I visited a builder of robot cells that load machine tools and measuring benches. They need a long-stroke pneumatic parallel gripper, so that one pair of fingers can pick up metal parts of very different widths. They would take 800 a year.

Each jaw must travel 40 mm and close with 608 N at 6 bar, at 195 mm/s. Some rings are held from inside, so opening needs at least 450 N. Parts weigh up to 6 kg and are often oily; fingers weigh up to 420 g each.

Robots bump into things. Each jaw must survive a 2500 N pull away from the body, and 125 N m of tilt about its line of travel. Jaw play must stay under 0.05 mm. The centre of a gripped part may wander by 0.2 mm at most, and they want 0.03 mm from one grip to the next.

At every jaw position the gripper must fit within 150 by 120 mm, and 95 mm of height including centring sleeves. It may weigh 4 kg.

These interfaces are fixed by their plates, fingers and valves:
- Base: two fixing points 100 mm apart, for M10 from below or M6 from above, with 12 mm centring sleeves.
- Fingers: three M6 threads in a row on each jaw at 15 mm pitch, with 9 mm centring sleeves at the outer two.
- Air: filtered, 3 to 8 bar, M5 ports, switched by their own 5/2 valve.
- Position sensing: their proximity switches for 8 mm-series T-slots.

The cells stand indoors at 5 to 60 °C, with fine metal dust, and the gripper works in any attitude. The cells go to many end users, whose fitters must be able to change seals on a bench with hand tools. The seals must be standard sizes that they can buy anywhere.

## Design

**Grip, and what a bump does**

The grip comes first. On oily steel, with friction of 0.1, two jaws hold 2 × 608 × 0.1 = 122 N. A 6 kg part weighs 59 N, so there is a factor of two while the robot moves gently. A 32 mm piston gives only 483 N at 6 bar. A 40 mm piston gives 754 N and leaves 19% for friction in seals and guides. Strength is sized at 8 bar, where one piston pushes with 1005 N.

The bumps are harder on the guides than the grip is. The 125 N m of tilt tries to roll a jaw out of its guide, so the guide needs width as well as length.

**Forty millimetres a jaw in a short body**

Two jaws in one line would be simplest. But with 77 mm of guide each, they stand 154 mm long when closed, before any travel. That breaks the 150 mm limit. I put them in two lanes side by side, 50 mm apart, so they pass each other and each keeps its whole guide length throughout the stroke.

The cylinders could lie beside the jaws, but four lanes don't fit in 120 mm. They go underneath. One large cylinder driving both jaws would need a 57 mm bore for the same grip. That raises everything by 17 mm, to about 101 mm, and sends half the grip through gear teeth all the time. So each jaw gets its own 40 mm cylinder, and the second lane is the first turned half round.

Along a lane lie the cap, the cylinder, an 8.5 mm wall and an open pocket. The piston set with its dampers is 17.5 mm long, so 57.5 mm between cap and floor leaves the 40 mm stroke. The rod comes through the wall into the pocket. There a driver, an upright steel plate, joins it to the jaw's inner end.

**Guides that take the tilt**

Rolling guides would run more easily, but a bump puts its load on a few balls, and they need sealing against the dust. I choose plain T-slots in the housing, hard-anodised, with greased jaws of case-hardened 16MnCr5. The jaw's foot is 28 mm wide. The tilt acts over about 21 mm, so it loads one lip with 6 kN. The narrower land, beside the rack, is 2.8 by 77 mm and bears 28 MPa. The lip there is 7.5 mm thick and has 58 mm of root beside the pinion's opening: 6 kN × 4.5 mm over 544 mm³ is 50 MPa, which 6061-T6 carries easily.

Slot and jaw are cut with 0.06 mm of play, and anodising takes 0.025 mm of it. All guide faces are finished in one set-up to ±0.02 mm. With that scatter the play could still pass the 0.05 mm limit, so each slot is gauged after anodising and paired with a jaw.

**Keeping the jaws in step**

A rack on each jaw's inner flank meshes with one pinion between the lanes: module 1, 24 teeth, 12 mm wide. It normally carries only the difference between the pistons. If one jaw is blocked at 8 bar, it carries 1005 N × 12 mm = 12 N m, and its axle carries both tooth forces, 2.0 kN. The axle is pressed into the housing and steadied by the screwed cover. As a bare cantilever it would see 2.0 kN × 7.5 mm over 51 mm³, or 300 MPa, which suits hardened 420 stainless.

The racks are hardened and not ground, so the teeth need room. I thin only the pinion's teeth, by 0.06 mm. With 0.04 mm of journal play, the part's centre can float by (0.06 + 0.06)/2 + 0.04 = 0.10 mm.

**From the piston up to the jaw**

On closing, the rod pushes the driver away from the jaw, 39 mm below the middle of their joint. That is 39 N m, which tries to open the joint at the jaw's sole. Two M6 screws of class 10.9 need about 5.3 kN each to keep it shut. At 14 N m they start near 11.7 kN, and I count on 8 kN after scatter and settling. Two dowels keep the driver upright. It is 42CrMo4.

The 14 mm rod leaves 662 N for opening at 6 bar, or about 519 N after friction; a 20 mm rod would drop below 450 N. Rod, piston and magnet carrier are 303 stainless, which resists rust and doesn't short the magnet's field. A slit acetal ring guides the piston and a slit acetal bush guides the rod, so both can grow when warm.

With a finger, each side moves about 1 kg, or 0.02 J at 195 mm/s. Air cushions would lengthen the cylinder for nothing, so nitrile rings stop the pistons.

**Air through a crowded block**

The housing is milled from aluminium at this volume. A casting's pores would be a risk at the 1.5 mm wall between cylinder and mounting hole, and an extrusion can't form cylinders that open at opposite ends. The cylinders overlap by 5 mm along the body, so one cross hole feeds both rod chambers. The cap chambers lie at opposite ends and need galleries below the cylinders. One crossing lies 64 mm down its drilling, where a tool can hardly deburr it, so the block is deburred thermally before anodising. Unused mouths get set screws with sealant.

Closing air enters in a mouth 41.2 mm wide, beyond the piston seal's travel, so the seal crosses no port. The cap seals in that mouth, and a standard 42 mm retaining ring holds it. A screwed flange would have only 6 mm of metal to bear on below the slot. The lip outside the ring's groove is only 1 mm thick at its thinnest: at 7.6 N/mm on a 1.25 mm lever it sees 57 MPa. That pulses at a sharp corner with every grip, so its fatigue must be worked out before release; a longer body would thicken the lip.

Both hoses join the far side. There is no wiring inside; switch leads run along the side grooves. Seals, O-rings, magnets, retaining rings, dowels, screws, plugs, a nylon thrust washer and a pressure switch for the supply line are bought.

**Building it and opening it again**

The plugs of the galleries and base ports and the axle go in first, then rod seals and bushes. The piston sets enter from opposite ends, followed by the jaws and drivers. The rod's screw is tightened last, while a key in the piston's screw holds the rod. Caps and rings follow. With both jaws open, the pinion drops into mesh, then the washer, the cover and the grease hole's plug go on. To change seals, a fitter bleeds the cylinders, takes off the ring and cap, undoes the rod's screw through the open pocket and draws the piston out. Jaws and pinion stay in mesh.

**Against the brief**

- Stroke: met, 40 mm a jaw.
- Closing force: missed by calculation with all but very short fingers. 608 N allows 19% friction and has no margin. The piston pushes 51 mm below the jaw's top and, where the fingers meet midway between the lanes, 25 mm to the side of the grip. Both twist the jaw in its guide. At a friction of 0.1 that costs 2 × 608 × (51 + 25)/77 × 0.1 = 120 N of the 146 N allowed, and each 10 mm of finger 16 N more. From about 16 mm of finger the target is missed, seals aside, so the bore must grow. The buyer must say how far the fingers reach, to set its size.
- Opening force: to be tested; 519 N expected, less with long fingers.
- Speed: to be tested with the check valve named below. The two pistons swallow 0.49 l/s through it and one M5 port.
- 6 kg part: a factor of two at 6 bar, once a larger bore gives the closing force. At 3 bar it is gone. A 6 kg ring held from inside has only 2 × 519 × 0.1 / 59 = 1.8. So a bought pressure switch with two outputs comes with each gripper, for the supply line ahead of the 5/2 valve. The manual has it wired to the robot's controller, to keep the robot from lifting such parts below the pressure that tests show to give two, about 6 bar closing and 7 bar opening.
- 2500 N pull: met by calculation. The lands bear 4 MPa on average and about 9 MPa at the outer end, because the fingers sit 14 mm off the jaw's middle. The mounting screws need 5.2 kN each.
- 125 N m tilt: met by calculation. As 1250 N pushing 100 mm above the guide, it puts 205 N m on the base, so the two mounting screws need 5.8 kN each to keep it shut. The three finger screws, some 7 mm from the jaw's edge, need about 6 kN each to hold the finger down. M6 of class 10.9 keeps 8 kN at 14 N m, so the manual must ask for it.
- Jaw play: met by pairing, 0.035 mm nominal. At 60 °C the aluminium slot outgrows the steel jaw by 16.5 mm × 40 K × 0.000012 = 0.008 mm, so pairs must gauge under 0.042 mm at 20 °C. The price is that a spare jaw must be matched to its housing.
- Centring: met by calculation, 0.10 mm. I estimate 0.14 mm for the loosest unit, which is still inside 0.2 mm.
- Repeatability of 0.03 mm: missed in general. I expect it only when parts always arrive from the same side. Can the buyer's cells bring every part in that way? If not, the float in teeth and journal must come down from 0.10 to 0.03 mm, which means ground racks, a pinion closely matched to them and to its axle, and jaws with less side play, at a higher price.
- Size: met without the check valve, 136 by 106 by 84.3 mm over the sleeves. Jaws and drivers stay within the length at both ends of travel.
- Mass: 3.3 kg estimated without the check valve, to be weighed with it.
- Interfaces: met. The switches read a magnet 9 mm from the groove's floor, which is to be tested.
- Temperature and dust: to be tested. The pockets are open at the ends.
- Any attitude: met. With the jaws down, the pinion lies on the nylon washer.
- Seal change: to be tried with hex keys, ring pliers and a hook. The rod bush sits almost 70 mm down from the end face, and either of the rod's two thread-locked screws may loosen first.
- Standard seals: the O-rings are common sizes. That the piston seal, 40 x 32 x 3 mm, and the rod seal, 14 x 20 x 4.2 mm, are sold everywhere is to be confirmed.

One weakness has no target: nothing holds the part when the air fails. A falling part can hurt someone, so a double pilot-operated check valve must sit on the side ports and lock in the air of either grip. It needs a bleed, so that no cap comes off under pressure, and whether it fits the 14 mm of width still free has to be worked out. How long the seals keep in enough air to hold 6 kg is to be tested.

**The grip must outlast the air**

The model that follows has no check valve or pressure switch yet. Its release waits for both, for the larger bore, and for every test and sum left open above. Its racks, pinion, axle and guides are unchanged too, but wait only for the buyer's answer.

design.py (build123d, millimetres) builds the pieces and their assembly, and ends with product, the parts list, where each made piece names the folder of its shop programs. Its other words: bodies: what moves as one, the first standing still; joins: how the copies of a body hold; joints: a tree, each at 0 in the pose drawn; flexible: thin and springy; stops: copies that meet at the end of a range; couples: gears, screws, belts and cables; order: each copy with the way it comes from, and how far; show: about six seconds of the product at work; stands: false if it is held, hung or bolted down; mounted: what a wall, door or bench holds; part_of: the larger machine; carries: the load of its use; yearly: how many are made in a year; spec: the ratings, loads, sizes and flows of such a product; drives: what moves each axis; tools: tool points with their payload; tolerances: datums, sizes and fits that matter, by piece.

FILE: design.py
"""Long-stroke pneumatic parallel gripper: two 40 mm pistons, two T-guided jaws of 40 mm stroke, one pinion.

X runs along the stroke, Z up from the housing's base. Lane sizes are those of the near lane (-Y) with the
jaw open; the far lane is the same, turned half round about Z.
"""
from math import acos, atan2, cos, degrees, pi, radians, sin, sqrt, tan

from build123d import *


# Ratings
BORE, STROKE = 40, 40
GRIP_N, RATED_BAR, TOP_BAR, JAW_SPEED = 608, 6, 8, 195

# Fits and threads
ANODISE_UM = 25  # wear layer on the housing's guides and bores; it narrows each by 0.025
GUIDE_PLAY = 0.06  # 0.035 in the anodised slot; jaws are paired with slots to keep it under 0.05
GUIDE_TOLERANCE = 0.02  # plus or minus, on each guide face of the housing
RUN_PLAY, SLEEVE_PLAY, PRESS = 0.04, 0.02, 0.03
LEAD_IN, EDGE_BREAK = 0.3, 0.2
PITCH = {4: 0.7, 5: 0.8, 6: 1, 8: 1.25, 10: 1.5, 28: 1}
TAP_DRILL = {4: 3.3, 5: 4.2, 6: 5, 8: 6.8, 10: 8.5, 28: 27}
POINT = 0.3  # a 118 degree drill's point, in diameters

# Housing: outside
LENGTH, WIDTH, HEIGHT = 136, 106, 79
END_R, CORNER_R, EDGE_R = 220, 1.5, 1

# Housing: T-slots and driver pockets
LANE_Y, AXIS_Z = 25, 29
NECK_W, SLOT_W, SLOT_FLOOR, SLOT_H = 16.5, 29.5, 56, 15.5
POCKET_FLOOR, LIP_EDGE = 20.5, 0.6
POCKET_END = -11  # clears the driver even with the damper squashed flat

# Housing: cylinders
FLOOR_X = -2.5  # the bores overlap, so that one cross hole feeds both rod chambers
CAP_SEAT_D, CAP_FACE_X = 42, 60
CAP_T, CAP_FLANGE = 5, 1
CAP_X, SHOULDER_X = CAP_FACE_X - CAP_T, CAP_FACE_X - CAP_FLANGE
# DIN 472 groove for a 42 mm bore; at 8 bar its lip bears 7.6 N a mm, under 60 MPa where the arch leaves 1 mm
RING_GROOVE_D, RING_GROOVE_W = 44.5, 1.85
# The closing air enters a mouth that is wider than the free piston seal (40.5), so the seal passes no edge
MOUTH_D, MOUTH_X = 41.2, 52
SEAL_SLOPE, SEAL_LEAD, CAP_LEAD = tan(radians(30)), 0.7, 0.6  # lead-ins that seals pass
SEAL_RISE, CAP_RISE, BORE_LEAD = SEAL_LEAD * SEAL_SLOPE, CAP_LEAD * SEAL_SLOPE, (MOUTH_D - BORE) / 2 / SEAL_SLOPE
BUSH_D, BUSH_L, GLAND_D, GLAND_L, ROD_HOLE_D = 22, 4, 20, 3.3, 16
BARB, BARB_L, BARB_RAMP, BARB_PLAY, BUSH_SLIT = 0.35, 1.9, 1.5, 0.1, 3
BARB_GROOVE_D, BARB_GROOVE_W = BUSH_D + 2 * (BARB + BARB_PLAY), BARB_L + BARB_PLAY

# Housing: T-slots for 8 mm-series proximity switches
GROOVE_NECK, GROOVE_W, GROOVE_DEPTH, GROOVE_HEAD = 5.4, 6.6, 7.2, 2.8
FAR_GROOVES_Z = (AXIS_Z - 16, AXIS_Z + 16)
NEAR_GROOVE_Z, NEAR_GROOVE_DEPTH, ENTRY_X, ENTRY_D = 16, 5.2, -32, 7

# Housing: mounting by M10 from below, or by ISO 4762 M6 on ISO 7089 washers from above, over 12 h7 centring sleeves
MOUNT_PITCH, MOUNT_CBORE_D = 100, 15
MOUNT_CBORE_DEPTH, MOUNT_M, MOUNT_THREAD, MOUNT_CORE = 24, 10, 19, 21.5
MOUNT_WAIST_D = 6.6  # the M10 core ends below the middle of the cylinder, which keeps a wall of 1.7 (1.5 at its mouth)
BASE_SLEEVE_D, BASE_SLEEVE_BORE, BASE_SLEEVE_L, BASE_SEAT = 12, 10.3, 5, 2.6
LIFT = BASE_SLEEVE_L - BASE_SEAT

# Air: M5 ports in the far side, and plugged ones in the base
PORT_M, PORT_THREAD, PORT_DEPTH, SPOT_D, SPOT_DEPTH = 5, 5.5, 6.8, 10, 0.2
INLET_X, THROAT_D, THROAT_DEPTH = 53.7, 3, 10
OPEN_PORT_X, CLOSE_PORT_X, CLOSE_PORT_Z = 0, -INLET_X, 36
BASE_CLOSE_X, BASE_PORT_THREAD, BASE_PORT_DEPTH = -40, 7, 10
# Closing galleries as (y, z): two from the near end
FEED_GALLERY, NEAR_GALLERY = (42, 6), (LANE_Y, 4)
# One from the far end, and the cross gallery that joins all three; none is over 14 diameters deep,
# and their crossings are thermally deburred
FAR_GALLERY, CROSS_X, CROSS_Z = (-11, 5.5), -23, 5.3
# Crescent notches open the galleries to the cap chambers
NOTCH_D, NOTCH_W, NOTCH_OFFSET = 16, 3, 17.3
NOTCH_X = INLET_X - NOTCH_W / 2
PLUG_L = {4: 4, 5: 5, 6: 6, 8: 8}
PLUG_SOCKET = {4: 2, 5: 2.5, 6: 3, 8: 4}

# Grease hole, which a notch opens to the pinion
GREASE_X, GREASE_M = -20, 5
GREASE_DEPTH, GREASE_NOTCH_X, GREASE_NOTCH_Z = 17, -10.8, 62.5

# Jaw
JAW_X, JAW_L, JAW_TOP, JAW_EDGE = -12.5, 77, 80, 0.4
JAW_Z = SLOT_FLOOR + GUIDE_PLAY / 2
JAW_H, JAW_NECK, FOOT_H = JAW_TOP - JAW_Z, NECK_W - GUIDE_PLAY, SLOT_H - GUIDE_PLAY
NECK_ROOT = 0.5  # radius between neck and shoulder, which the lips' chamfers clear
FINGER_X, FINGER_PITCH = 40, 15  # three M6 threads under seats for 9 h7 centring sleeves
FINGER_HOLES = [FINGER_X - JAW_X + k * FINGER_PITCH for k in (-1, 0, 1)]
SLEEVE_D, SLEEVE_BORE, SLEEVE_L, SLEEVE_SEAT = 9, 6.4, 4, 2.1

# ISO 4762 M6x25 screws of class 10.9 in rods (at 6 N m) and jaws, thread-locked, and the holes for them
SCREW_M, SCREW_L, HEAD_D, HEAD_H, SOCKET = 6, 25, 10, 6, 5
CLEAR_D, CBORE_D = 6.6, 10.4
THREAD_DEPTH, DRILL_DEPTH = 14, 16.5
THREAD_SETBACK = 9  # their threads begin this deep, so that each screw stretches over 13.5 to 15 mm

# Driver
DRIVER_W, DRIVER_T, UPPER_SCREW_Z = 16, 12, 74
# Two screws at 14 N m hold it to the jaw. Each keeps 8 kN after scatter and settling; the heel stays shut at 8 bar with 5.3 kN
LOWER_SCREW_Z = 62.5  # leaves 3.2 of wall over the jaw's sole, and a web of 1.1 between the heads' counterbores
# Two ISO 2338 3 m6 x 10 dowels, pressed into the driver and sliding in the jaw, centre it and keep it upright
DOWEL_D, DOWEL_L, DOWEL_PITCH, DOWEL_DEPTH, DOWEL_PLAY = 3, 10, 10, 6, 0.02
DOWEL_Z, DOWELS_Y = (UPPER_SCREW_Z + LOWER_SCREW_Z) / 2, (-DOWEL_PITCH / 2, DOWEL_PITCH / 2)

# Rack and pinion
MODULE, TEETH, PRESSURE_ANGLE, PINION_W = 1, 24, 20, 12
BACKLASH = 0.06  # room for teeth that are hardened and not ground; only the pinion's teeth are thinned
PITCH_R, TOOTH_PITCH = MODULE * TEETH / 2, pi * MODULE
TIP_R, ROOT_R = PITCH_R + MODULE, PITCH_R - 1.25 * MODULE
FOOT_W = 2 * (LANE_Y - PITCH_R + MODULE)
RACK_GAPS = [k * TOOTH_PITCH - JAW_X for k in range(-2, 16)]
RACK_SETBACK, RACK_BAND_Y = 1, LANE_Y - PITCH_R - 1.35 * MODULE  # the toothed band stands clear of the slot's floor and lip
AXLE_D, AXLE_SEAT_L, AXLE_HOLE_DEPTH, JOURNAL_L, COLLAR_D, COLLAR_H = 8, 16, 18, 18.5, 14, 1.5
AXLE_ROOT, AXLE_LEAD = 0.5, 0.6
PINION_Z = SLOT_FLOOR + COLLAR_H
THRUST_BORE, THRUST_D, THRUST_T, END_FLOAT = 8.4, 16, 1.6, 0.5  # jaws down, the pinion lies on an M8 nylon washer on the cover's hub

# Pinion cover: its fine thread engages under three turns, and carries no thrust
COVER_D, COVER_PLAY, PIN_HOLE_D, PIN_HOLE_PITCH = 30, 0.2, 3, 20
COVER_M, COVER_HEAD, COVER_T, COVER_RELIEF_D, COVER_RELIEF_W = 28, 1.2, 6, 26.5, 1.5
COVER_TAP_DEPTH, COVER_HOLE_DEPTH, PIN_HOLE_DEPTH = 7.5, 5, 3
COVER_H = HEIGHT - PINION_Z - PINION_W - THRUST_T - END_FLOAT

# Piston set
ROD_D, ROD_PLAY, SPIGOT_D, DRIVER_SPIGOT_L, PISTON_SPIGOT_L, SPIGOT_GAP, ROD_FLOAT = 14, 0.06, 10, 1.5, 7.5, 0.5, 0.4
DAMPER_D, DAMPER_BORE, DAMPER_T, DAMPER_SEAT, DAMPER_VENT, DAMPER_PLAY = 30, 23, 2, 1, 3, 0.2
NOSE_D, LAND_D, LAND_W = 34, 39.4, 1.5
CARRIER_T, CARRIER_FLANGE, SKIRT_D, SKIRT_BORE = 3.5, 1.2, 37, 34.4
MAGNET_D, MAGNET_BORE, MAGNET_T, MAGNET_PLAY = 34, 24, 3, 0.1
GUIDE_RING_W, GUIDE_RING_PLAY, GUIDE_RING_SLIT = 3, 0.08, 2
SEAL_ROOT_D, SEAL_GROOVE_W, SEAL_W, SEAL_SQUEEZE = 32, 3.3, 3, 0.25  # 40 x 32 x 3 compact piston seal
SEAL_WAIST = 2.2
ROD_SEAL_W, WIPER_L, WIPER_TIP = 3, 1.2, 0.4  # 14 x 20 x 4.2 rod seal with a wiper lip
ORING_CORD, ORING_GAP, ORING_GROOVE_W, CAP_ORING, CAP_LAND = 1.5, 1.2, 2, 38, 1
HUB_L = MAGNET_T + MAGNET_PLAY
CARRIER_X = FLOOR_X + STROKE + DAMPER_T - DAMPER_SEAT
PISTON_X = CARRIER_X + CARRIER_T
PISTON_T = CAP_X - (DAMPER_T - DAMPER_SEAT) - PISTON_X
PISTON_SOCKET = PISTON_SPIGOT_L - (CARRIER_T - DAMPER_SEAT) + SPIGOT_GAP
ROD_L = CARRIER_X + DAMPER_SEAT - JAW_X

# Cylinder cap and its DIN 472 42 x 1.75 ring
BOSS_D, BOSS_H, BOSS_EDGE, BOSS_ROOT = 25, 5.3, 1, 0.5
CAP_PLAY, FLANGE_PLAY = 0.08, 0.15
HOLLOW_D, HOLLOW_DEPTH = 14, 6  # room for the piston screw's head
RING_T, RING_WIDE, RING_NARROW, LUG_H, LUG_W, LUG_HOLE, RING_GAP = 1.75, 4.1, 2.7, 5.9, 5.5, 2.5, 11
RING_TURN = 5  # the gap lies this far from the top, toward the middle of the body


def end_x(y):
    """How far the arched end face stands from the middle at y."""
    return LENGTH / 2 - END_R + sqrt(END_R**2 - y**2)


def polar(r, angle):
    return r * cos(angle), r * sin(angle)


def plug_thread(m):
    """Tapped depth for a plug."""
    return PLUG_L[m] + 2 * PITCH[m]


def gallery(side, y, z, m):
    """A gallery from one end face to the cross gallery; its mouth lies where the whole plug is below the face."""
    x = side * end_x(abs(y) + TAP_DRILL[m] / 2)
    return (x, y, z), (side, 0, 0), m, plug_thread(m), abs(x - CROSS_X)


# Tapped air and grease holes: mouth, outward direction, thread, tapped depth, drilled depth
DRILLINGS = {
    "feed gallery": gallery(-1, *FEED_GALLERY, 5),
    "near gallery": gallery(-1, *NEAR_GALLERY, 4),
    "far gallery": gallery(1, *FAR_GALLERY, 8),
    "cross gallery": ((CROSS_X, WIDTH / 2, CROSS_Z), (0, 1, 0), 6, plug_thread(6), WIDTH / 2 - FAR_GALLERY[0]),
    "open port": ((OPEN_PORT_X, WIDTH / 2 - SPOT_DEPTH, AXIS_Z), (0, 1, 0), PORT_M, PORT_THREAD,
                  WIDTH / 2 - SPOT_DEPTH + LANE_Y - BORE / 2 + LEAD_IN),
    "close port": ((CLOSE_PORT_X, WIDTH / 2 - SPOT_DEPTH, CLOSE_PORT_Z), (0, 1, 0), PORT_M, PORT_THREAD, PORT_DEPTH),
    "base open port": ((OPEN_PORT_X, LANE_Y, 0), (0, 0, -1), PORT_M, BASE_PORT_THREAD, BASE_PORT_DEPTH),
    "base close port": ((BASE_CLOSE_X, FEED_GALLERY[0], 0), (0, 0, -1), PORT_M, BASE_PORT_THREAD, BASE_PORT_DEPTH),
    "grease hole": ((GREASE_X, 0, HEIGHT), (0, 0, 1), GREASE_M, plug_thread(GREASE_M), GREASE_DEPTH),
}


def notch_centre(side):
    """(y, z) of the crescent notch in the cap chamber at that end."""
    y, z = FAR_GALLERY if side > 0 else NEAR_GALLERY
    dy, dz = polar(NOTCH_OFFSET, atan2(z - AXIS_Z, y + side * LANE_Y))
    return dy - side * LANE_Y, dz + AXIS_Z


def cap_cone(r):
    """Height of the cap's seating cone over its inner face, at that radius."""
    return CAP_T - CAP_FLANGE - CAP_LEAD + (r - MOUTH_D / 2) / SEAL_SLOPE


def half_section(*points, on=Plane.XY):
    """A sketch of (radius, height) points, to be revolved about the normal of a plane."""
    with BuildSketch(Plane(on.origin, x_dir=on.x_dir, z_dir=-on.y_dir)) as sketch:
        with BuildLine():
            Polyline(*points, close=True)
        make_face()
    return sketch.sketch


def normal(plane):
    return Axis(plane.origin, plane.z_dir)


def tapped(face, m, thread, depth):
    """Half section of a tapped hole below a face."""
    core = TAP_DRILL[m]
    return half_section((0, 1), (m / 2, 1), (m / 2, -thread), (core / 2, -thread), (core / 2, -depth),
                        (0, -depth - POINT * core), on=face)


def seat(face, d, depth, lead=LEAD_IN):
    """Half section of a flat-bottomed seat below a face, with its lead-in."""
    return half_section((0, 0), (d / 2 + lead, 0), (d / 2, -lead), (d / 2, -depth), (0, -depth), on=face)


def make_housing():
    with BuildPart() as housing:
        # Body with arched ends
        with BuildSketch():
            with BuildLine():
                x, y = end_x(WIDTH / 2), WIDTH / 2
                for side in (1, -1):
                    ThreePointArc((side * x, -y), (side * LENGTH / 2, 0), (side * x, y))
                    Line((-x, side * y), (x, side * y))
            make_face()
            fillet(vertices(), CORNER_R)
        extrude(amount=HEIGHT)
        levels = edges().group_by(Axis.Z)
        fillet(levels[0] + levels[-1], EDGE_R)

        # Jaw guides and the two far switch grooves run from end to end
        with BuildSketch(Plane.YZ):
            with Locations((LANE_Y, SLOT_FLOOR), (-LANE_Y, SLOT_FLOOR)):
                Rectangle(SLOT_W, SLOT_H, align=(Align.CENTER, Align.MIN))
                Rectangle(NECK_W, HEIGHT, align=(Align.CENTER, Align.MIN))
            lips = vertices().group_by(Axis.Y)[1]
            chamfer([corner for corner in lips if abs(abs(corner.X) - LANE_Y) < SLOT_W / 2 - 1], LIP_EDGE)
            with Locations(*[(WIDTH / 2 - GROOVE_DEPTH, z) for z in FAR_GROOVES_Z]):
                Rectangle(GROOVE_HEAD, GROOVE_W, align=(Align.MIN, Align.CENTER))
                Rectangle(GROOVE_DEPTH, GROOVE_NECK, align=(Align.MIN, Align.CENTER))
            # Their outer edges are broken
            with Locations((0, HEIGHT)), GridLocations(2 * LANE_Y, 0, 2, 1), GridLocations(NECK_W, 0, 2, 1):
                RegularPolygon(EDGE_BREAK, 4)
            with Locations(*[(WIDTH / 2, z) for z in FAR_GROOVES_Z]), GridLocations(0, GROOVE_NECK, 1, 2):
                RegularPolygon(EDGE_BREAK, 4)
        extrude(amount=LENGTH, both=True, mode=Mode.SUBTRACT)

        # Near switch groove with its entry hole
        with BuildSketch(Plane.YZ.offset(ENTRY_X)):
            with Locations((NEAR_GROOVE_DEPTH - WIDTH / 2, NEAR_GROOVE_Z)):
                Rectangle(GROOVE_HEAD, GROOVE_W, align=(Align.MAX, Align.CENTER))
                Rectangle(NEAR_GROOVE_DEPTH, GROOVE_NECK, align=(Align.MAX, Align.CENTER))
            with Locations((-WIDTH / 2, NEAR_GROOVE_Z)), GridLocations(0, GROOVE_NECK, 1, 2):
                RegularPolygon(EDGE_BREAK, 4)
        extrude(amount=LENGTH, mode=Mode.SUBTRACT)
        with Locations(Plane.XZ.offset(WIDTH / 2)), Locations((ENTRY_X, NEAR_GROOVE_Z)):
            Hole(ENTRY_D / 2, NEAR_GROOVE_DEPTH)

        for side in (1, -1):
            lane = Plane((0, -side * LANE_Y, AXIS_Z), x_dir=(0, 0, 1), z_dir=(side, 0, 0))
            # Driver pocket, its round end squared where the driver comes up to the wall
            with BuildSketch(Plane.XY.offset(POCKET_FLOOR)):
                with Locations((side * (POCKET_END - LENGTH / 2), -side * LANE_Y)):
                    SlotOverall(LENGTH, NECK_W)
            extrude(amount=SLOT_FLOOR - POCKET_FLOOR, mode=Mode.SUBTRACT)
            with BuildSketch(lane.offset(POCKET_END)):
                with Locations(((SLOT_FLOOR - AXIS_Z) / 2, 0)):
                    SlotCenterToCenter(SLOT_FLOOR - AXIS_Z, NECK_W)
            extrude(amount=-NECK_W / 2, mode=Mode.SUBTRACT)

            # Rod hole, seal gland, bush seat with its barb groove, bore, mouth, cap seat and ring groove
            gland = FLOOR_X - BUSH_L
            revolve(half_section(
                (0, POCKET_END), (ROD_HOLE_D / 2, POCKET_END), (ROD_HOLE_D / 2, gland - GLAND_L),
                (GLAND_D / 2, gland - GLAND_L), (GLAND_D / 2, gland - LEAD_IN), (GLAND_D / 2 + LEAD_IN, gland),
                (BARB_GROOVE_D / 2, gland), (BARB_GROOVE_D / 2, gland + BARB_GROOVE_W), (BUSH_D / 2, gland + BARB_GROOVE_W),
                (BUSH_D / 2, FLOOR_X - LEAD_IN), (BUSH_D / 2 + LEAD_IN, FLOOR_X),
                (BORE / 2, FLOOR_X), (BORE / 2, MOUTH_X - BORE_LEAD), (MOUTH_D / 2, MOUTH_X),
                (MOUTH_D / 2, SHOULDER_X - CAP_LEAD), (MOUTH_D / 2 + CAP_RISE, SHOULDER_X),
                (CAP_SEAT_D / 2, SHOULDER_X), (CAP_SEAT_D / 2, CAP_FACE_X),
                (RING_GROOVE_D / 2, CAP_FACE_X), (RING_GROOVE_D / 2, CAP_FACE_X + RING_GROOVE_W),
                (CAP_SEAT_D / 2, CAP_FACE_X + RING_GROOVE_W), (CAP_SEAT_D / 2, LENGTH), (0, LENGTH),
                on=lane), normal(lane), mode=Mode.SUBTRACT)
            chamfer(edges(Select.LAST).filter_by(GeomType.BSPLINE), LEAD_IN)

            # Air notch
            with BuildSketch(Plane.YZ.offset(side * NOTCH_X)):
                with Locations(notch_centre(side)):
                    Circle(NOTCH_D / 2)
            extrude(amount=side * NOTCH_W, mode=Mode.SUBTRACT)

            # Mounting hole
            below = Plane((side * MOUNT_PITCH / 2, 0, 0), z_dir=(0, 0, -1))
            above = Plane((side * MOUNT_PITCH / 2, 0, HEIGHT))
            revolve(tapped(below, MOUNT_M, MOUNT_THREAD, MOUNT_CORE), normal(below), mode=Mode.SUBTRACT)
            revolve(seat(below, BASE_SLEEVE_D, BASE_SEAT), normal(below), mode=Mode.SUBTRACT)
            revolve(seat(above, MOUNT_CBORE_D, MOUNT_CBORE_DEPTH, EDGE_BREAK), normal(above), mode=Mode.SUBTRACT)
            with Locations(above):
                Hole(MOUNT_WAIST_D / 2)

        # Pinion chamber, cover seat and axle seat
        with Locations((0, 0, HEIGHT)):
            Hole(COVER_D / 2, COVER_HEAD)
            Hole(COVER_M / 2, COVER_TAP_DEPTH)
            Hole(TAP_DRILL[COVER_M] / 2, HEIGHT - SLOT_FLOOR)
        revolve(seat(Plane.XY.offset(SLOT_FLOOR), AXLE_D, AXLE_HOLE_DEPTH, AXLE_LEAD), Axis.Z, mode=Mode.SUBTRACT)
        with BuildSketch(Plane.XY.offset(GREASE_NOTCH_Z)):
            with Locations((GREASE_NOTCH_X, 0)):
                Circle(NOTCH_D / 2)
        extrude(amount=NOTCH_W, mode=Mode.SUBTRACT)

        # Ports, galleries and the grease hole
        for x, z in ((OPEN_PORT_X, AXIS_Z), (CLOSE_PORT_X, CLOSE_PORT_Z)):
            with Locations(Plane((x, WIDTH / 2, z), z_dir=(0, 1, 0))):
                Hole(SPOT_D / 2, SPOT_DEPTH)
        with Locations(Plane(DRILLINGS["close port"][0], z_dir=(0, 1, 0))):
            Hole(THROAT_D / 2, THROAT_DEPTH)
        for mouth, outward, m, thread, depth in DRILLINGS.values():
            face = Plane(mouth, z_dir=outward)
            revolve(tapped(face, m, thread, depth), normal(face), mode=Mode.SUBTRACT)
    return housing.part


def make_jaw():
    """Origin: the middle of the lower edge of the end that the driver is screwed to. The rack faces +Y."""
    flank = tan(radians(PRESSURE_ANGLE))
    half_gap = TOOTH_PITCH / 4
    with BuildPart() as jaw:
        Box(JAW_L, JAW_NECK, JAW_H, align=(Align.MIN, Align.CENTER, Align.MIN))
        Box(JAW_L, FOOT_W, FOOT_H, align=(Align.MIN, Align.CENTER, Align.MIN))
        levels = edges().group_by(Axis.Z)
        chamfer(levels[0] + levels[-1], JAW_EDGE)
        shoulders = edges().filter_by(Axis.X).filter_by_position(Axis.Z, FOOT_H - NECK_ROOT, FOOT_H + NECK_ROOT)
        fillet(shoulders.sort_by(Axis.Y)[1:3], NECK_ROOT)

        # Rack, set back from sole and shoulder, so that only unbroken lands slide
        with Locations((0, RACK_BAND_Y, 0), (0, RACK_BAND_Y, FOOT_H)):
            Box(JAW_L, FOOT_W, 2 * RACK_SETBACK, align=(Align.MIN, Align.MIN, Align.CENTER), mode=Mode.SUBTRACT)
        with BuildSketch():
            with Locations(*[(x, LANE_Y - PITCH_R) for x in RACK_GAPS]):
                depth = PITCH_R - ROOT_R
                Polygon((depth * flank - half_gap, -depth), (half_gap - depth * flank, -depth),
                        (half_gap + depth * flank, depth), (-half_gap - depth * flank, depth), align=None)
        extrude(amount=JAW_H, mode=Mode.SUBTRACT)

        # Finger face
        for x in FINGER_HOLES:
            face = Plane((x, 0, JAW_H))
            revolve(tapped(face, SCREW_M, THREAD_DEPTH, DRILL_DEPTH), normal(face), mode=Mode.SUBTRACT)
            revolve(seat(face, SLEEVE_D, SLEEVE_SEAT), normal(face), mode=Mode.SUBTRACT)
            revolve(seat(face.offset(-SLEEVE_SEAT), SCREW_M, PITCH[SCREW_M], EDGE_BREAK), normal(face), mode=Mode.SUBTRACT)

        # Threads and dowel holes for the driver
        for z in (UPPER_SCREW_Z, LOWER_SCREW_Z):
            face = Plane((0, 0, z - JAW_Z), z_dir=(-1, 0, 0))
            revolve(seat(face, CLEAR_D, THREAD_SETBACK), normal(face), mode=Mode.SUBTRACT)
            revolve(tapped(face.offset(-THREAD_SETBACK), SCREW_M, THREAD_DEPTH, DRILL_DEPTH), normal(face), mode=Mode.SUBTRACT)
        for y in DOWELS_Y:
            face = Plane((0, y, DOWEL_Z - JAW_Z), z_dir=(-1, 0, 0))
            revolve(seat(face, DOWEL_D + DOWEL_PLAY, DOWEL_DEPTH), normal(face), mode=Mode.SUBTRACT)
    return jaw.part


def make_driver():
    """Origin: the rod's axis in the face that meets jaw and rod. X runs toward the jaw, the body lies below Z = 0."""
    holes = [(z - AXIS_Z, 0) for z in (AXIS_Z, LOWER_SCREW_Z, UPPER_SCREW_Z)]
    with BuildPart() as driver:
        with BuildSketch():
            Rectangle(JAW_TOP - AXIS_Z, DRIVER_W, align=(Align.MIN, Align.CENTER))
            fillet(vertices().group_by(Axis.X)[-1], JAW_EDGE)
            Circle(DRIVER_W / 2)
        extrude(amount=-DRIVER_T)
        for y in DOWELS_Y:
            face = Plane((DOWEL_Z - AXIS_Z, y, 0))
            revolve(seat(face, DOWEL_D, DOWEL_DEPTH), normal(face), mode=Mode.SUBTRACT)
        revolve(seat(Plane.XY, SPIGOT_D, DRIVER_SPIGOT_L + SPIGOT_GAP), Axis.Z, mode=Mode.SUBTRACT)
        with Locations(Plane((0, 0, -DRIVER_T), x_dir=(1, 0, 0), z_dir=(0, 0, -1))), Locations(*holes):
            CounterBoreHole(CLEAR_D / 2, CBORE_D / 2, HEAD_H)
        chamfer(edges().group_by(Axis.Z)[0], EDGE_BREAK)
    return driver.part


def make_piston_rod():
    """Origin: the shoulder that bears on the driver."""
    with BuildPart() as rod:
        with BuildSketch():
            Circle((ROD_D - ROD_PLAY) / 2)
        extrude(amount=ROD_L)
        chamfer(edges().sort_by(Axis.Z)[0], SEAL_RISE, SEAL_LEAD, reference=faces().sort_by(Axis.Z)[0])
        with BuildSketch():
            Circle((SPIGOT_D - ROD_FLOAT) / 2)
        extrude(amount=-DRIVER_SPIGOT_L)
        with BuildSketch(Plane.XY.offset(ROD_L)):
            Circle((SPIGOT_D - RUN_PLAY) / 2)
        extrude(amount=PISTON_SPIGOT_L)
        rims = edges().filter_by(GeomType.CIRCLE).sort_by(Axis.Z)
        chamfer([rims[0], rims[-1]], LEAD_IN)
        for face in (Plane.XY.offset(ROD_L + PISTON_SPIGOT_L), Plane((0, 0, -DRIVER_SPIGOT_L), z_dir=(0, 0, -1))):
            revolve(seat(face, CLEAR_D, THREAD_SETBACK), Axis.Z, mode=Mode.SUBTRACT)
            revolve(tapped(face.offset(-THREAD_SETBACK), SCREW_M, THREAD_DEPTH, DRILL_DEPTH), Axis.Z, mode=Mode.SUBTRACT)
    return rod.part


def make_piston():
    """Origin: the hub's face toward the rod. The nose leaves a ring of air at the port."""
    groove = HUB_L + LAND_W
    with BuildPart() as piston:
        with BuildSketch(Plane.XY.offset(HUB_L)):
            Circle(LAND_D / 2)
        extrude(amount=2 * LAND_W + SEAL_GROOVE_W)
        chamfer(edges().filter_by(GeomType.CIRCLE), LEAD_IN)
        with BuildSketch():
            Circle((MAGNET_BORE - MAGNET_PLAY) / 2)
        extrude(amount=HUB_L)
        with BuildSketch(Plane.XY.offset(groove)):
            Circle(NOSE_D / 2)
        extrude(amount=PISTON_T - groove)
        rims = edges().filter_by(GeomType.CIRCLE).sort_by(Axis.Z)
        chamfer([rims[0], rims[-1]], LEAD_IN)
        with BuildSketch(Plane.XY.offset(groove)):
            Circle(BORE / 2)
            Circle(SEAL_ROOT_D / 2, mode=Mode.SUBTRACT)
        extrude(amount=SEAL_GROOVE_W, mode=Mode.SUBTRACT)
        revolve(seat(Plane((0, 0, 0), z_dir=(0, 0, -1)), SPIGOT_D + 2 * ORING_GAP, ORING_GROOVE_W), Axis.Z, mode=Mode.SUBTRACT)
        revolve(seat(Plane((0, 0, ORING_GROOVE_W), z_dir=(0, 0, -1)), SPIGOT_D, PISTON_SOCKET - ORING_GROOVE_W), Axis.Z,
                mode=Mode.SUBTRACT)
        revolve(seat(Plane.XY.offset(PISTON_T), DAMPER_D, DAMPER_SEAT), Axis.Z, mode=Mode.SUBTRACT)
        Hole(CLEAR_D / 2)
    return piston.part


def make_magnet_carrier():
    """Origin: its face toward the rod. Its skirt is the floor of the guide ring's groove, and covers the magnet without touching it."""
    with BuildPart() as carrier:
        with BuildSketch():
            Circle(NOSE_D / 2)
        extrude(amount=CARRIER_T)
        chamfer(edges().sort_by(Axis.Z)[0], LEAD_IN)
        with BuildSketch(Plane.XY.offset(CARRIER_T)):
            Circle(LAND_D / 2)
        extrude(amount=-CARRIER_FLANGE)
        with BuildSketch(Plane.XY.offset(CARRIER_T)):
            Circle(SKIRT_D / 2)
            Circle(SKIRT_BORE / 2, mode=Mode.SUBTRACT)
        extrude(amount=GUIDE_RING_W)
        chamfer(edges().group_by(Axis.Z)[-1], LEAD_IN)
        revolve(seat(Plane((0, 0, 0), z_dir=(0, 0, -1)), DAMPER_D, DAMPER_SEAT), Axis.Z, mode=Mode.SUBTRACT)
        revolve(seat(Plane((0, 0, DAMPER_SEAT), z_dir=(0, 0, -1)), SPIGOT_D, CARRIER_T), Axis.Z, mode=Mode.SUBTRACT)
    return carrier.part


def make_cylinder_cap():
    """Origin: the middle of the face toward the piston. It seals in the cylinder's mouth, so its O-ring passes clear of the
    ring groove, and its flange seats on the mouth's lead-in."""
    spigot, rim = (MOUTH_D - CAP_PLAY) / 2, (CAP_SEAT_D - FLANGE_PLAY) / 2
    with BuildPart() as cap:
        revolve(half_section((0, 0), (spigot, 0), (spigot, cap_cone(spigot)), (rim, cap_cone(rim)), (rim, CAP_T), (0, CAP_T)), Axis.Z)
        chamfer(edges().filter_by(GeomType.CIRCLE).sort_by(Axis.Z)[0], LEAD_IN)
        with BuildSketch(Plane.XY.offset(CAP_T)):
            Circle(BOSS_D / 2)
        extrude(amount=BOSS_H)
        fillet(edges().filter_by(GeomType.CIRCLE).group_by(SortBy.RADIUS)[0].sort_by(Axis.Z)[0], BOSS_ROOT)
        chamfer(edges().sort_by(Axis.Z)[-1], BOSS_EDGE)
        with BuildSketch(Plane.XY.offset(CAP_LAND)):
            Circle(CAP_SEAT_D / 2)
            Circle(MOUTH_D / 2 - ORING_GAP, mode=Mode.SUBTRACT)
        extrude(amount=ORING_GROOVE_W, mode=Mode.SUBTRACT)
        Hole(HOLLOW_D / 2, HOLLOW_DEPTH)
    return cap.part


def make_pinion():
    base_r = PITCH_R * cos(radians(PRESSURE_ANGLE))

    def involute(r):
        return tan(acos(base_r / r)) - acos(base_r / r)

    def half_tooth(r):
        return (TOOTH_PITCH / 2 - BACKLASH) / (2 * PITCH_R) + involute(PITCH_R) - involute(r)

    radii = [base_r + (TIP_R - base_r) * (k / 5) ** 2 for k in range(6)]
    foot = 0.92 * pi / TEETH
    with BuildPart() as pinion:
        with BuildSketch(mode=Mode.PRIVATE) as tooth:
            with BuildLine():
                for side in (1, -1):
                    flank = Spline(*[polar(r, side * half_tooth(r)) for r in radii])
                    root = TangentArc(flank @ 0, polar(ROOT_R, side * foot), tangent=-(flank % 0))
                    Line(root @ 1, (0, 0))
                ThreePointArc(polar(TIP_R, half_tooth(TIP_R)), (TIP_R, 0), polar(TIP_R, -half_tooth(TIP_R)))
            make_face()
        with BuildSketch():
            Circle(ROOT_R)
            with PolarLocations(0, TEETH):
                add(tooth.sketch)
        extrude(amount=PINION_W)
        Hole(AXLE_D / 2)
        chamfer(edges(Select.LAST).filter_by(GeomType.CIRCLE), AXLE_LEAD)
    return pinion.part


def make_pinion_axle():
    """Origin: the underside of the collar, which stops it in the housing and carries the pinion."""
    with BuildPart() as axle:
        with BuildSketch():
            Circle(COLLAR_D / 2)
        extrude(amount=COLLAR_H)
        with BuildSketch():
            Circle((AXLE_D + PRESS) / 2)
        extrude(amount=-AXLE_SEAT_L)
        with BuildSketch(Plane.XY.offset(COLLAR_H)):
            Circle((AXLE_D - RUN_PLAY) / 2)
        extrude(amount=JOURNAL_L)
        rims = edges().filter_by(GeomType.CIRCLE).sort_by(Axis.Z)
        chamfer([rims[0], rims[-1]], AXLE_LEAD)
        at_collar = edges().filter_by(GeomType.CIRCLE).filter_by_position(Axis.Z, -AXLE_ROOT, COLLAR_H + AXLE_ROOT)
        fillet(at_collar.sort_by(SortBy.RADIUS)[:2], AXLE_ROOT)
    return axle.part


def make_pinion_cover():
    """Origin: the middle of its top. The hub steadies the axle and limits the pinion's end float."""
    relief, crest, neck = COVER_RELIEF_D / 2, COVER_M / 2, COVER_HEAD + COVER_RELIEF_W
    with BuildPart() as cover:
        revolve(half_section(
            (0, 0), ((COVER_D - COVER_PLAY) / 2, 0), ((COVER_D - COVER_PLAY) / 2, -COVER_HEAD),
            (relief, -COVER_HEAD), (relief, -neck), (crest, -neck), (crest, crest - relief - COVER_T), (relief, -COVER_T),
            (THRUST_D / 2, -COVER_T), (THRUST_D / 2, -COVER_H), (0, -COVER_H)), Axis.Z)
        chamfer(edges().filter_by(GeomType.CIRCLE).sort_by(Axis.Z)[-1], EDGE_BREAK)
        revolve(seat(Plane((0, 0, -COVER_H), z_dir=(0, 0, -1)), AXLE_D, COVER_HOLE_DEPTH), Axis.Z, mode=Mode.SUBTRACT)
        for side in (1, -1):
            face, r = Plane((0, side * PIN_HOLE_PITCH / 2, 0)), PIN_HOLE_D / 2
            revolve(half_section((0, 0), (r + EDGE_BREAK, 0), (r, -EDGE_BREAK), (r, -PIN_HOLE_DEPTH),
                                 (0, -PIN_HOLE_DEPTH - POINT * PIN_HOLE_D), on=face), normal(face), mode=Mode.SUBTRACT)
    return cover.part


def ring(d, bore, length, edge):
    """A plain ring with chamfered outer edges, standing on Z = 0."""
    with BuildPart() as part:
        with BuildSketch():
            Circle(d / 2)
        extrude(amount=length)
        if edge:
            chamfer(edges().filter_by(GeomType.CIRCLE), edge)
        Hole(bore / 2)
    return part.part


def make_finger_sleeve():
    return ring(SLEEVE_D - SLEEVE_PLAY, SLEEVE_BORE, SLEEVE_L, JAW_EDGE)


def make_base_sleeve():
    return ring(BASE_SLEEVE_D - SLEEVE_PLAY, BASE_SLEEVE_BORE, BASE_SLEEVE_L, LEAD_IN)


def make_guide_ring():
    """Slit, so that the acetal grows into the gap when warm, and not against the bore."""
    with BuildPart() as guide_ring:
        add(ring(BORE - GUIDE_RING_PLAY, SKIRT_D, GUIDE_RING_W, LEAD_IN))
        Box(BORE, GUIDE_RING_SLIT, GUIDE_RING_W, align=(Align.MIN, Align.CENTER, Align.MIN), mode=Mode.SUBTRACT)
    return guide_ring.part


def make_rod_bush():
    """A slit clip bearing: its barb springs into the wall's groove, and the rod locks it there. The slit lets air to the rod seal."""
    body, barb = (BUSH_D - RUN_PLAY) / 2, BUSH_D / 2 + BARB
    with BuildPart() as bush:
        revolve(half_section((ROD_D / 2, 0), (BUSH_D / 2 - EDGE_BREAK, 0), (barb, BARB_RAMP), (barb, BARB_L), (body, BARB_L),
                             (body, BUSH_L), (ROD_D / 2, BUSH_L)), Axis.Z)
        chamfer(edges().filter_by(GeomType.CIRCLE).group_by(Axis.Z)[-1], LEAD_IN)
        Box(BUSH_D, BUSH_SLIT, BUSH_L, align=(Align.MIN, Align.CENTER, Align.MIN), mode=Mode.SUBTRACT)
    return bush.part


def make_damper():
    """An open ring: the gap lets air reach the middle of the piston at the end of its stroke."""
    with BuildPart() as damper:
        with BuildSketch():
            Circle((DAMPER_D - DAMPER_PLAY) / 2)
            Circle(DAMPER_BORE / 2, mode=Mode.SUBTRACT)
            Rectangle(DAMPER_D, DAMPER_VENT, align=(Align.MIN, Align.CENTER), mode=Mode.SUBTRACT)
        extrude(amount=DAMPER_T)
    return damper.part


def make_magnet():
    return ring(MAGNET_D, MAGNET_BORE, MAGNET_T, 0)


def make_thrust_washer():
    return ring(THRUST_D, THRUST_BORE, THRUST_T, 0)


def make_piston_seal():
    """Drawn free, so that it stands into the bore and the groove by its squeeze."""
    with BuildPart() as seal:
        with BuildSketch(Plane.XZ):
            with Locations(((BORE + SEAL_ROOT_D) / 4, 0)):
                SlotOverall((BORE - SEAL_ROOT_D) / 2 + 2 * SEAL_SQUEEZE, SEAL_W)
                with GridLocations(0, SEAL_WAIST + SEAL_W, 1, 2):
                    Circle(SEAL_W / 2, mode=Mode.SUBTRACT)
        revolve(axis=Axis.Z)
    return seal.part


def make_rod_seal():
    """A U-cup with its lips toward the pressure (+Z), and a wiper lip that reaches through the wall; drawn free."""
    inner, outer, lip = ROD_D / 2, GLAND_D / 2, 0.8 * ROD_SEAL_W
    quarter, edge = (outer - inner) / 4, inner - SEAL_SQUEEZE
    with BuildPart() as seal:
        revolve(half_section(
            (inner + EDGE_BREAK, 0), (edge, -WIPER_L), (edge + WIPER_TIP, -WIPER_L), (ROD_HOLE_D / 2, 0),
            (outer, 0), (outer + SEAL_SQUEEZE, lip), (outer - quarter, ROD_SEAL_W),
            (inner + 2 * quarter, ROD_SEAL_W / 2), (inner + quarter, ROD_SEAL_W), (edge, lip)), Axis.Z)
    return seal.part


def make_o_ring(bore):
    with BuildPart() as o_ring:
        Torus((bore + ORING_CORD) / 2, ORING_CORD / 2)
    return o_ring.part


def make_retaining_ring():
    """As it sits in its groove, the lugs toward -X."""
    outer = RING_GROOVE_D / 2
    with BuildPart() as circlip:
        with BuildSketch():
            Circle(outer)
            with Locations(((RING_NARROW - RING_WIDE) / 2, 0)):
                Circle(outer - (RING_NARROW + RING_WIDE) / 2, mode=Mode.SUBTRACT)
            spread = degrees((RING_GAP + LUG_W) / (outer - LUG_H / 2))
            with PolarLocations(outer - LUG_H / 2, 2, 180 - spread / 2, spread, endpoint=True):
                RectangleRounded(LUG_H, LUG_W, LEAD_IN)
                with Locations((-LUG_HOLE / 4, 0)):
                    Circle(LUG_HOLE / 2, mode=Mode.SUBTRACT)
            Circle(outer, mode=Mode.INTERSECT)
            Rectangle(2 * outer, RING_GAP, align=(Align.MAX, Align.CENTER), mode=Mode.SUBTRACT)
        extrude(amount=RING_T)
    return circlip.part


def make_screw():
    with BuildPart() as screw:
        with BuildSketch():
            Circle(HEAD_D / 2)
        extrude(amount=HEAD_H)
        with BuildSketch():
            Circle(SCREW_M / 2)
        extrude(amount=-SCREW_L)
        rims = edges().filter_by(GeomType.CIRCLE).sort_by(Axis.Z)
        chamfer([rims[0], rims[-1]], SCREW_M / 10)
        with BuildSketch(Plane.XY.offset(HEAD_H)):
            RegularPolygon(SOCKET / 2, 6, major_radius=False, rotation=30)
        extrude(amount=-0.55 * HEAD_H, mode=Mode.SUBTRACT)
    return screw.part


def make_dowel():
    with BuildPart() as dowel:
        with BuildSketch():
            Circle(DOWEL_D / 2)
        extrude(amount=DOWEL_L)
        chamfer(edges().filter_by(GeomType.CIRCLE), LEAD_IN)
    return dowel.part


def make_plug(m):
    """An ISO 4026 set screw, fitted with thread sealant."""
    with BuildPart() as plug:
        with BuildSketch():
            Circle(m / 2)
        extrude(amount=-PLUG_L[m])
        chamfer(edges().filter_by(GeomType.CIRCLE), PITCH[m] / 2)
        with BuildSketch():
            RegularPolygon(PLUG_SOCKET[m] / 2, 6, major_radius=False)
        extrude(amount=-PLUG_L[m] / 2, mode=Mode.SUBTRACT)
    return plug.part


BASE = Pos(0, 0, LIFT)
LANES = [BASE, BASE * Rot(0, 0, 180)]


def in_lanes(x, z=AXIS_Z, facing=1):
    """A place in each lane, with the piece's Z toward the cap (facing 1) or toward the pocket (-1)."""
    return [lane * Pos(x, -LANE_Y, z) * Rot(0, 90 * facing, 0) for lane in LANES]


def in_mouth(name):
    mouth, outward = DRILLINGS[name][:2]
    return BASE * Plane(mouth, z_dir=outward).location

if __name__ == "__main__":
    jaw, driver, rod, piston, carrier = make_jaw(), make_driver(), make_piston_rod(), make_piston(), make_magnet_carrier()
    magnet, guide_ring, piston_seal, damper = make_magnet(), make_guide_ring(), make_piston_seal(), make_damper()
    bush, rod_seal, cap, circlip = make_rod_bush(), make_rod_seal(), make_cylinder_cap(), make_retaining_ring()
    cap_o_ring, rod_o_ring = make_o_ring(CAP_ORING), make_o_ring(SPIGOT_D)
    sleeve, base_sleeve, plug = make_finger_sleeve(), make_base_sleeve(), make_plug(5)
    screw, driver_screw, dowel = make_screw(), make_screw(), make_dowel()
    head_x = JAW_X - DRIVER_T + HEAD_H
    sleeve_places = [lane * Pos(FINGER_X + k * FINGER_PITCH, -LANE_Y, JAW_TOP - SLEEVE_SEAT) for lane in LANES for k in (-1, 1)]
    assembly = Compound(children=[
        BASE * make_housing(),  # Housing-1
        *[lane * Pos(JAW_X, -LANE_Y, JAW_Z) * jaw for lane in LANES],  # Jaw
        *[place * Rot(0, 0, 180) * driver for place in in_lanes(JAW_X)],  # Driver
        *[place * rod for place in in_lanes(JAW_X)],  # Piston rod
        *[place * carrier for place in in_lanes(CARRIER_X)],  # Magnet carrier
        *[place * piston for place in in_lanes(PISTON_X)],  # Piston
        *[place * magnet for place in in_lanes(PISTON_X + MAGNET_PLAY)],  # Magnet
        *[place * guide_ring for place in in_lanes(PISTON_X + MAGNET_PLAY)],  # Guide ring
        *[place * piston_seal for place in in_lanes(PISTON_X + HUB_L + LAND_W + SEAL_GROOVE_W / 2)],  # Piston seal
        *[place * rod_o_ring for place in in_lanes(PISTON_X + ORING_GROOVE_W / 2)],  # Piston O-ring
        *[place * damper for x in (FLOOR_X + STROKE, CAP_X - DAMPER_T) for place in in_lanes(x)],  # Damper
        *[place * screw for place in in_lanes(CAP_X - DAMPER_T)],  # Screw
        *[place * screw for place in in_lanes(head_x, facing=-1)],  # Screw
        *[place * driver_screw for z in (LOWER_SCREW_Z, UPPER_SCREW_Z) for place in in_lanes(head_x, z, -1)],  # Driver screw
        *[place * Pos(0, y) * dowel for y in DOWELS_Y for place in in_lanes(JAW_X - DOWEL_L / 2, DOWEL_Z)],  # Dowel
        *[place * bush for place in in_lanes(FLOOR_X - BUSH_L)],  # Rod bush
        *[place * rod_seal for place in in_lanes(FLOOR_X - BUSH_L - GLAND_L)],  # Rod seal
        *[place * cap for place in in_lanes(CAP_X)],  # Cylinder cap
        *[place * cap_o_ring for place in in_lanes(CAP_X + CAP_LAND + ORING_GROOVE_W / 2)],  # Cap O-ring
        *[place * Rot(0, 0, -RING_TURN) * circlip for place in in_lanes(CAP_FACE_X)],  # Retaining ring
        BASE * Pos(0, 0, SLOT_FLOOR) * make_pinion_axle(),  # Pinion axle-1
        BASE * Pos(0, 0, PINION_Z) * make_pinion(),  # Pinion-1
        BASE * Pos(0, 0, HEIGHT - COVER_H - THRUST_T) * make_thrust_washer(),  # Thrust washer-1
        BASE * Pos(0, 0, HEIGHT) * make_pinion_cover(),  # Pinion cover-1
        *[place * sleeve for place in sleeve_places],  # Finger sleeve
        *[Pos(side * MOUNT_PITCH / 2, 0, 0) * base_sleeve for side in (-1, 1)],  # Base sleeve
        in_mouth("near gallery") * make_plug(4),  # Plug M4-1
        *[in_mouth(name) * plug for name in ("feed gallery", "base open port", "base close port", "grease hole")],  # Plug M5
        in_mouth("cross gallery") * make_plug(6),  # Plug M6-1
        in_mouth("far gallery") * make_plug(8),  # Plug M8-1
    ])


def lane_body(n):
    """What moves with jaw n."""
    singles = ("Jaw", "Driver", "Piston rod", "Magnet carrier", "Piston", "Magnet", "Guide ring", "Piston seal", "Piston O-ring")
    pairs = ("Damper", "Screw", "Driver screw", "Dowel")
    return [*(f"{name}-{n}" for name in singles), *(f"{name}-{k}" for name in pairs for k in (n, n + 2)),
            f"Finger sleeve-{2 * n - 1}", f"Finger sleeve-{2 * n}"]


def lane_joins(n):
    """The sleeves only lie in their seats until a finger is screwed over them."""
    return [[f"Rod bush-{n}", "Housing-1", "snap"], [f"Magnet-{n}", f"Piston-{n}", "glue"],
            [f"Dowel-{n}", f"Driver-{n}", "press"], [f"Dowel-{n + 2}", f"Driver-{n}", "press"],
            [f"Damper-{n}", f"Magnet carrier-{n}", "glue"], [f"Damper-{n + 2}", f"Piston-{n}", "glue"],
            [f"Finger sleeve-{2 * n - 1}", f"Jaw-{n}", "rests"], [f"Finger sleeve-{2 * n}", f"Jaw-{n}", "rests"]]


def guide_faces():
    """A point on each face that guides a jaw: the floor that both slots share, and each lip's flank and underside."""
    lip, points = SLOT_FLOOR + SLOT_H, [[FINGER_X, -LANE_Y, SLOT_FLOOR]]
    for x, y in ((FINGER_X, -LANE_Y), (-FINGER_X, LANE_Y)):
        for side in (1, -1):
            points += [[x, y + side * NECK_W / 2, (lip + HEIGHT) / 2], [x, y + side * (NECK_W + SLOT_W) / 4, lip]]
    return points


def put(way, travel, *copies):
    return {"put": list(copies), "from": list(way), "travel": travel}


def lane_order(n, side):
    """Cylinder, jaw and driver of lane n, whose cap is at that end."""
    cap_end, pocket_end = (side, 0, 0), (-side, 0, 0)
    return [
        put(cap_end, 85, f"Rod seal-{n}"),
        put(cap_end, 85, f"Rod bush-{n}"),
        {"group": f"carrier {n}", "steps": [
            {"put": [f"Magnet carrier-{n}"]}, put(cap_end, 10, f"Guide ring-{n}"), put(pocket_end, 10, f"Damper-{n}")]},
        {"group": f"piston {n}", "steps": [
            {"put": [f"Piston-{n}"]},
            put(cap_end, 15, f"Piston seal-{n}"),
            put(pocket_end, 10, f"Piston O-ring-{n}"),
            put(pocket_end, 10, f"Magnet-{n}"),
            put(pocket_end, 10, f"@carrier {n}"),
            put(pocket_end, 15, f"Piston rod-{n}"),
            put(cap_end, 35, f"Screw-{n}"),
            put(cap_end, 15, f"Damper-{n + 2}")]},
        put(cap_end, 90, f"@piston {n}"),
        put(cap_end, 90, f"Jaw-{n}"),
        {"group": f"driver {n}", "steps": [{"put": [f"Driver-{n}"]}, put(cap_end, 10, f"Dowel-{n}", f"Dowel-{n + 2}")]},
        put(pocket_end, 65, f"@driver {n}"),
        put(pocket_end, 80, f"Driver screw-{n}", f"Driver screw-{n + 2}"),
        # The rod's screw comes last. With the cap still off, a key in the piston's screw holds the rod;
        # the spigot's float lets it find its line
        put(pocket_end, 80, f"Screw-{n + 2}"),
        {"group": f"cap {n}", "steps": [{"put": [f"Cylinder cap-{n}"]}, put(pocket_end, 10, f"Cap O-ring-{n}")]},
        put(cap_end, 20, f"@cap {n}"),
        put(cap_end, 15, f"Retaining ring-{n}")]


UP, DOWN = (0, 0, 1), (0, 0, -1)
STAINLESS = {"material": "stainless steel 303", "finish": "stainless steel"}
NITRILE = {"material": "rubber NBR", "finish": "black rubber"}
MM_PER_DEGREE, N_PER_BAR = radians(PITCH_R), 0.1 * pi * BORE**2 / 4
GUIDE_Z = LIFT + SLOT_FLOOR + SLOT_H / 2
AIR_Y, AIR_Z, AIR_R = (WIDTH - PORT_THREAD) / 2, AXIS_Z + LIFT, (BORE + NOSE_D) / 4

# Supply: air at 3 to 8 bar from the host's 5/2 valve; there are no electrics inside, and so no cables.
# Closing: side port, far lane's cap chamber, near gallery, cross gallery, far gallery, near lane's cap chamber;
# the base port joins the cross gallery through the feed gallery.
# Opening: side or base port, far lane's rod chamber, hole through the web, near lane's rod chamber.
# At 6 bar each piston gives 754 N closing and 662 N opening; less friction, 608 and 519 N reach the jaw.
product = {
    "name": "Long-stroke pneumatic parallel gripper, 40 mm bore, 2 x 40 mm stroke",
    "yearly": 800,
    "pieces": {
        "Housing": {"folder": "housing", "material": "aluminium 6061-T6", "finish": "anodised aluminium",
                    "threads": [{"male": False, "d": COVER_M, "pitch": PITCH[COVER_M],
                                 "from": [0, 0, HEIGHT - COVER_HEAD], "to": [0, 0, HEIGHT - COVER_TAP_DEPTH]}]},
        "Jaw": {"folder": "jaw", "material": "case-hardening steel 16MnCr5", "finish": "blackened steel"},
        "Driver": {"folder": "driver", "material": "alloy steel 42CrMo4", "finish": "nickel"},
        "Piston rod": {"folder": "piston_rod", **STAINLESS},
        "Piston": {"folder": "piston", **STAINLESS},
        "Magnet carrier": {"folder": "magnet_carrier", **STAINLESS},
        "Cylinder cap": {"folder": "cylinder_cap", **STAINLESS},
        "Guide ring": {"folder": "guide_ring", "material": "acetal (POM)", "finish": "white plastic"},
        "Rod bush": {"folder": "rod_bush", "material": "acetal (POM)", "finish": "white plastic"},
        "Damper": {"folder": "damper", **NITRILE},  # 90 Shore A, which the grade's name leaves out
        "Pinion": {"folder": "pinion", "material": "case-hardening steel 16MnCr5", "finish": "steel"},
        "Pinion axle": {"folder": "pinion_axle", "material": "stainless steel 420", "finish": "stainless steel"},
        "Pinion cover": {"folder": "pinion_cover", **STAINLESS,
                         "threads": [{"male": True, "d": COVER_M, "pitch": PITCH[COVER_M],
                                      "from": [0, 0, -COVER_HEAD - COVER_RELIEF_W], "to": [0, 0, -COVER_T]}]},
        "Finger sleeve": {"folder": "finger_sleeve", **STAINLESS},
        "Base sleeve": {"folder": "base_sleeve", **STAINLESS},
        "Magnet": {"bought": "bonded NdFeB ring magnet 34 x 24 x 3", "finish": "dark grey plastic", "grams": 8},
        "Piston seal": {"bought": "pneumatic compact piston seal 40 x 32 x 3, NBR", **NITRILE, "grams": 1.5},
        "Rod seal": {"bought": "pneumatic rod lip seal with wiper 14 x 20 x 4.2, NBR", **NITRILE, "grams": 0.6},
        "Piston O-ring": {"bought": f"ORING {SPIGOT_D}x{ORING_CORD}", **NITRILE},
        "Cap O-ring": {"bought": f"ORING {CAP_ORING}x{ORING_CORD}", **NITRILE},
        "Retaining ring": {"bought": "internal circlip DIN 472 42 x 1.75", "material": "stainless spring steel 301",
                           "finish": "stainless steel", "grams": 6, "flexible": True},
        "Thrust washer": {"bought": "NYLON M8"},
        "Screw": {"bought": f"ISO4762 M{SCREW_M}x{SCREW_L} 10.9", "finish": "zinc steel"},
        "Driver screw": {"bought": f"ISO4762 M{SCREW_M}x{SCREW_L} 10.9", "finish": "zinc steel"},
        "Dowel": {"bought": f"ISO2338 {DOWEL_D}x{DOWEL_L}"},
        **{f"Plug M{m}": {"bought": f"ISO4026 M{m}x{length}", "finish": "stainless steel"} for m, length in PLUG_L.items()},
    },
    "bodies": {"housing": ["Housing-1"], "near jaw": lane_body(1), "far jaw": lane_body(2), "pinion": ["Pinion-1"]},
    "joins": [*lane_joins(1), *lane_joins(2), ["Pinion axle-1", "Housing-1", "press"],
              # The base sleeves are push fits, which the host's flange traps in their seats
              ["Base sleeve-1", "Housing-1", "rests"], ["Base sleeve-2", "Housing-1", "rests"]],
    "joints": [
        {"name": "jaw A", "type": "slide", "on": "housing", "moves": "near jaw",
         "at": [FINGER_X, -LANE_Y, GUIDE_Z], "axis": [-1, 0, 0], "range": [0, STROKE]},
        {"name": "pinion", "type": "hinge", "on": "housing", "moves": "pinion", "at": [0, 0, LIFT + PINION_Z], "axis": [0, 0, -1]},
        {"name": "jaw B", "type": "slide", "on": "housing", "moves": "far jaw",
         "at": [-FINGER_X, LANE_Y, GUIDE_Z], "axis": [1, 0, 0], "range": [0, STROKE]}],
    "couples": [{"follows": "pinion", "drive": "jaw A", "ratio": 1 / MM_PER_DEGREE, "between": ["Pinion-1", "Jaw-1"]},
                {"follows": "jaw B", "drive": "pinion", "ratio": MM_PER_DEGREE, "between": ["Jaw-2", "Pinion-1"]}],
    # The ranges end where the dampers touch; under full pressure they give some 0.3 more
    "stops": [stop for n, joint in ((1, "jaw A"), (2, "jaw B")) for stop in (
        {"joint": joint, "at": 0, "between": [f"Damper-{n + 2}", f"Cylinder cap-{n}"]},
        {"joint": joint, "at": STROKE, "between": [f"Damper-{n}", "Housing-1"]})],
    # Closing at 6 bar (rated) and 8 bar (peak); opening gives 519 and 692 N at 168 mm/s
    "drives": [{"joint": joint, "by": ["Housing-1", f"Piston-{n}"], "rated": GRIP_N, "peak": round(GRIP_N * TOP_BAR / RATED_BAR),
                "speed": JAW_SPEED, "brake": False} for n, joint in ((1, "jaw A"), (2, "jaw B"))],
    "tools": [{"on": f"Jaw-{n}", "at": [side * FINGER_X, -side * LANE_Y, LIFT + JAW_TOP], "payload_kg": 3.42}
              for n, side in ((1, 1), (2, -1))],
    "order": [
        {"put": ["Housing-1"]},
        put((-1, 0, 0), 12, "Plug M4-1", "Plug M5-1"),
        put((0, 1, 0), 12, "Plug M6-1"),
        put((1, 0, 0), 12, "Plug M8-1"),
        put(DOWN, 12, "Plug M5-2", "Plug M5-3"),
        put(UP, 40, "Pinion axle-1"),
        *lane_order(1, 1),
        *lane_order(2, -1),
        put(UP, 30, "Pinion-1"),
        put(UP, 20, "Thrust washer-1"),
        put(UP, 20, "Pinion cover-1"),
        put(UP, 12, "Plug M5-4"),
        put(UP, 10, *(f"Finger sleeve-{n}" for n in (1, 2, 3, 4))),
        put(DOWN, 10, "Base sleeve-1", "Base sleeve-2")],
    "show": [{"move": {"jaw A": STROKE}, "seconds": 1.3}, {"move": {"jaw A": 0}, "seconds": 1.5},
             {"move": {"jaw A": 0.7 * STROKE}, "seconds": 1}, {"move": {"jaw A": 0.7 * STROKE}, "seconds": 1},
             {"move": {"jaw A": 0}, "seconds": 1.2}],
    "carries": [{"on": [f"Jaw-{n}"], "newtons": 2500} for n in (1, 2)],
    # All guide faces get a finish pass in one set-up, and both flanks of a neck in one path of one cutter
    "tolerances": {"Housing": {"general": "ISO 2768-mK", "features": [{"at": at, "place": GUIDE_TOLERANCE} for at in guide_faces()]}},
    "stands": False,
    "mounted": ["Housing-1"],
    "part_of": "handling robot",
    "spec": {
        "size": [LENGTH, WIDTH, LIFT + JAW_TOP + SLEEVE_L - SLEEVE_SEAT],
        "grams": 3300,
        "mates": [["Housing-1", "M5"], ["Housing-1", "M10"], ["Housing-1", f"holes {MOUNT_PITCH}"], ["Jaw-1", "M6"]],
        "work": [{"drive": "jaw A", "by": "fluid", "out": joint, "travel": STROKE, "newtons": GRIP_N,
                  "rated": round(RATED_BAR * N_PER_BAR)} for joint in ("jaw A", "jaw B")],
        # The rated pull on a jaw; its largest rated moment, 125 N m, as a force on a finger; one piston on the pinion
        "loads": [{"in": "Housing-1", "bar": TOP_BAR},
                  {"on": "Jaw-1", "newtons": 2500, "way": list(UP), "at": [FINGER_X, -LANE_Y, LIFT + JAW_TOP]},
                  {"on": "Jaw-1", "newtons": 1250, "way": [0, 1, 0], "at": [FINGER_X, -LANE_Y, GUIDE_Z + 100]},
                  {"joint": "pinion", "newton_metres": round(TOP_BAR * N_PER_BAR * PITCH_R / 1000)}],
        "flows": [
            {"of": "air", "bar": TOP_BAR, "bore": 2, "in": [CLOSE_PORT_X, AIR_Y, LIFT + CLOSE_PORT_Z],
             "out": [CAP_X - DAMPER_T, -LANE_Y, AIR_Z + AIR_R]},
            {"of": "air", "bar": TOP_BAR, "bore": 2, "in": [OPEN_PORT_X, AIR_Y, AIR_Z],
             "out": [FLOOR_X + DAMPER_T, -LANE_Y, AIR_Z + AIR_R]}],
    },
}
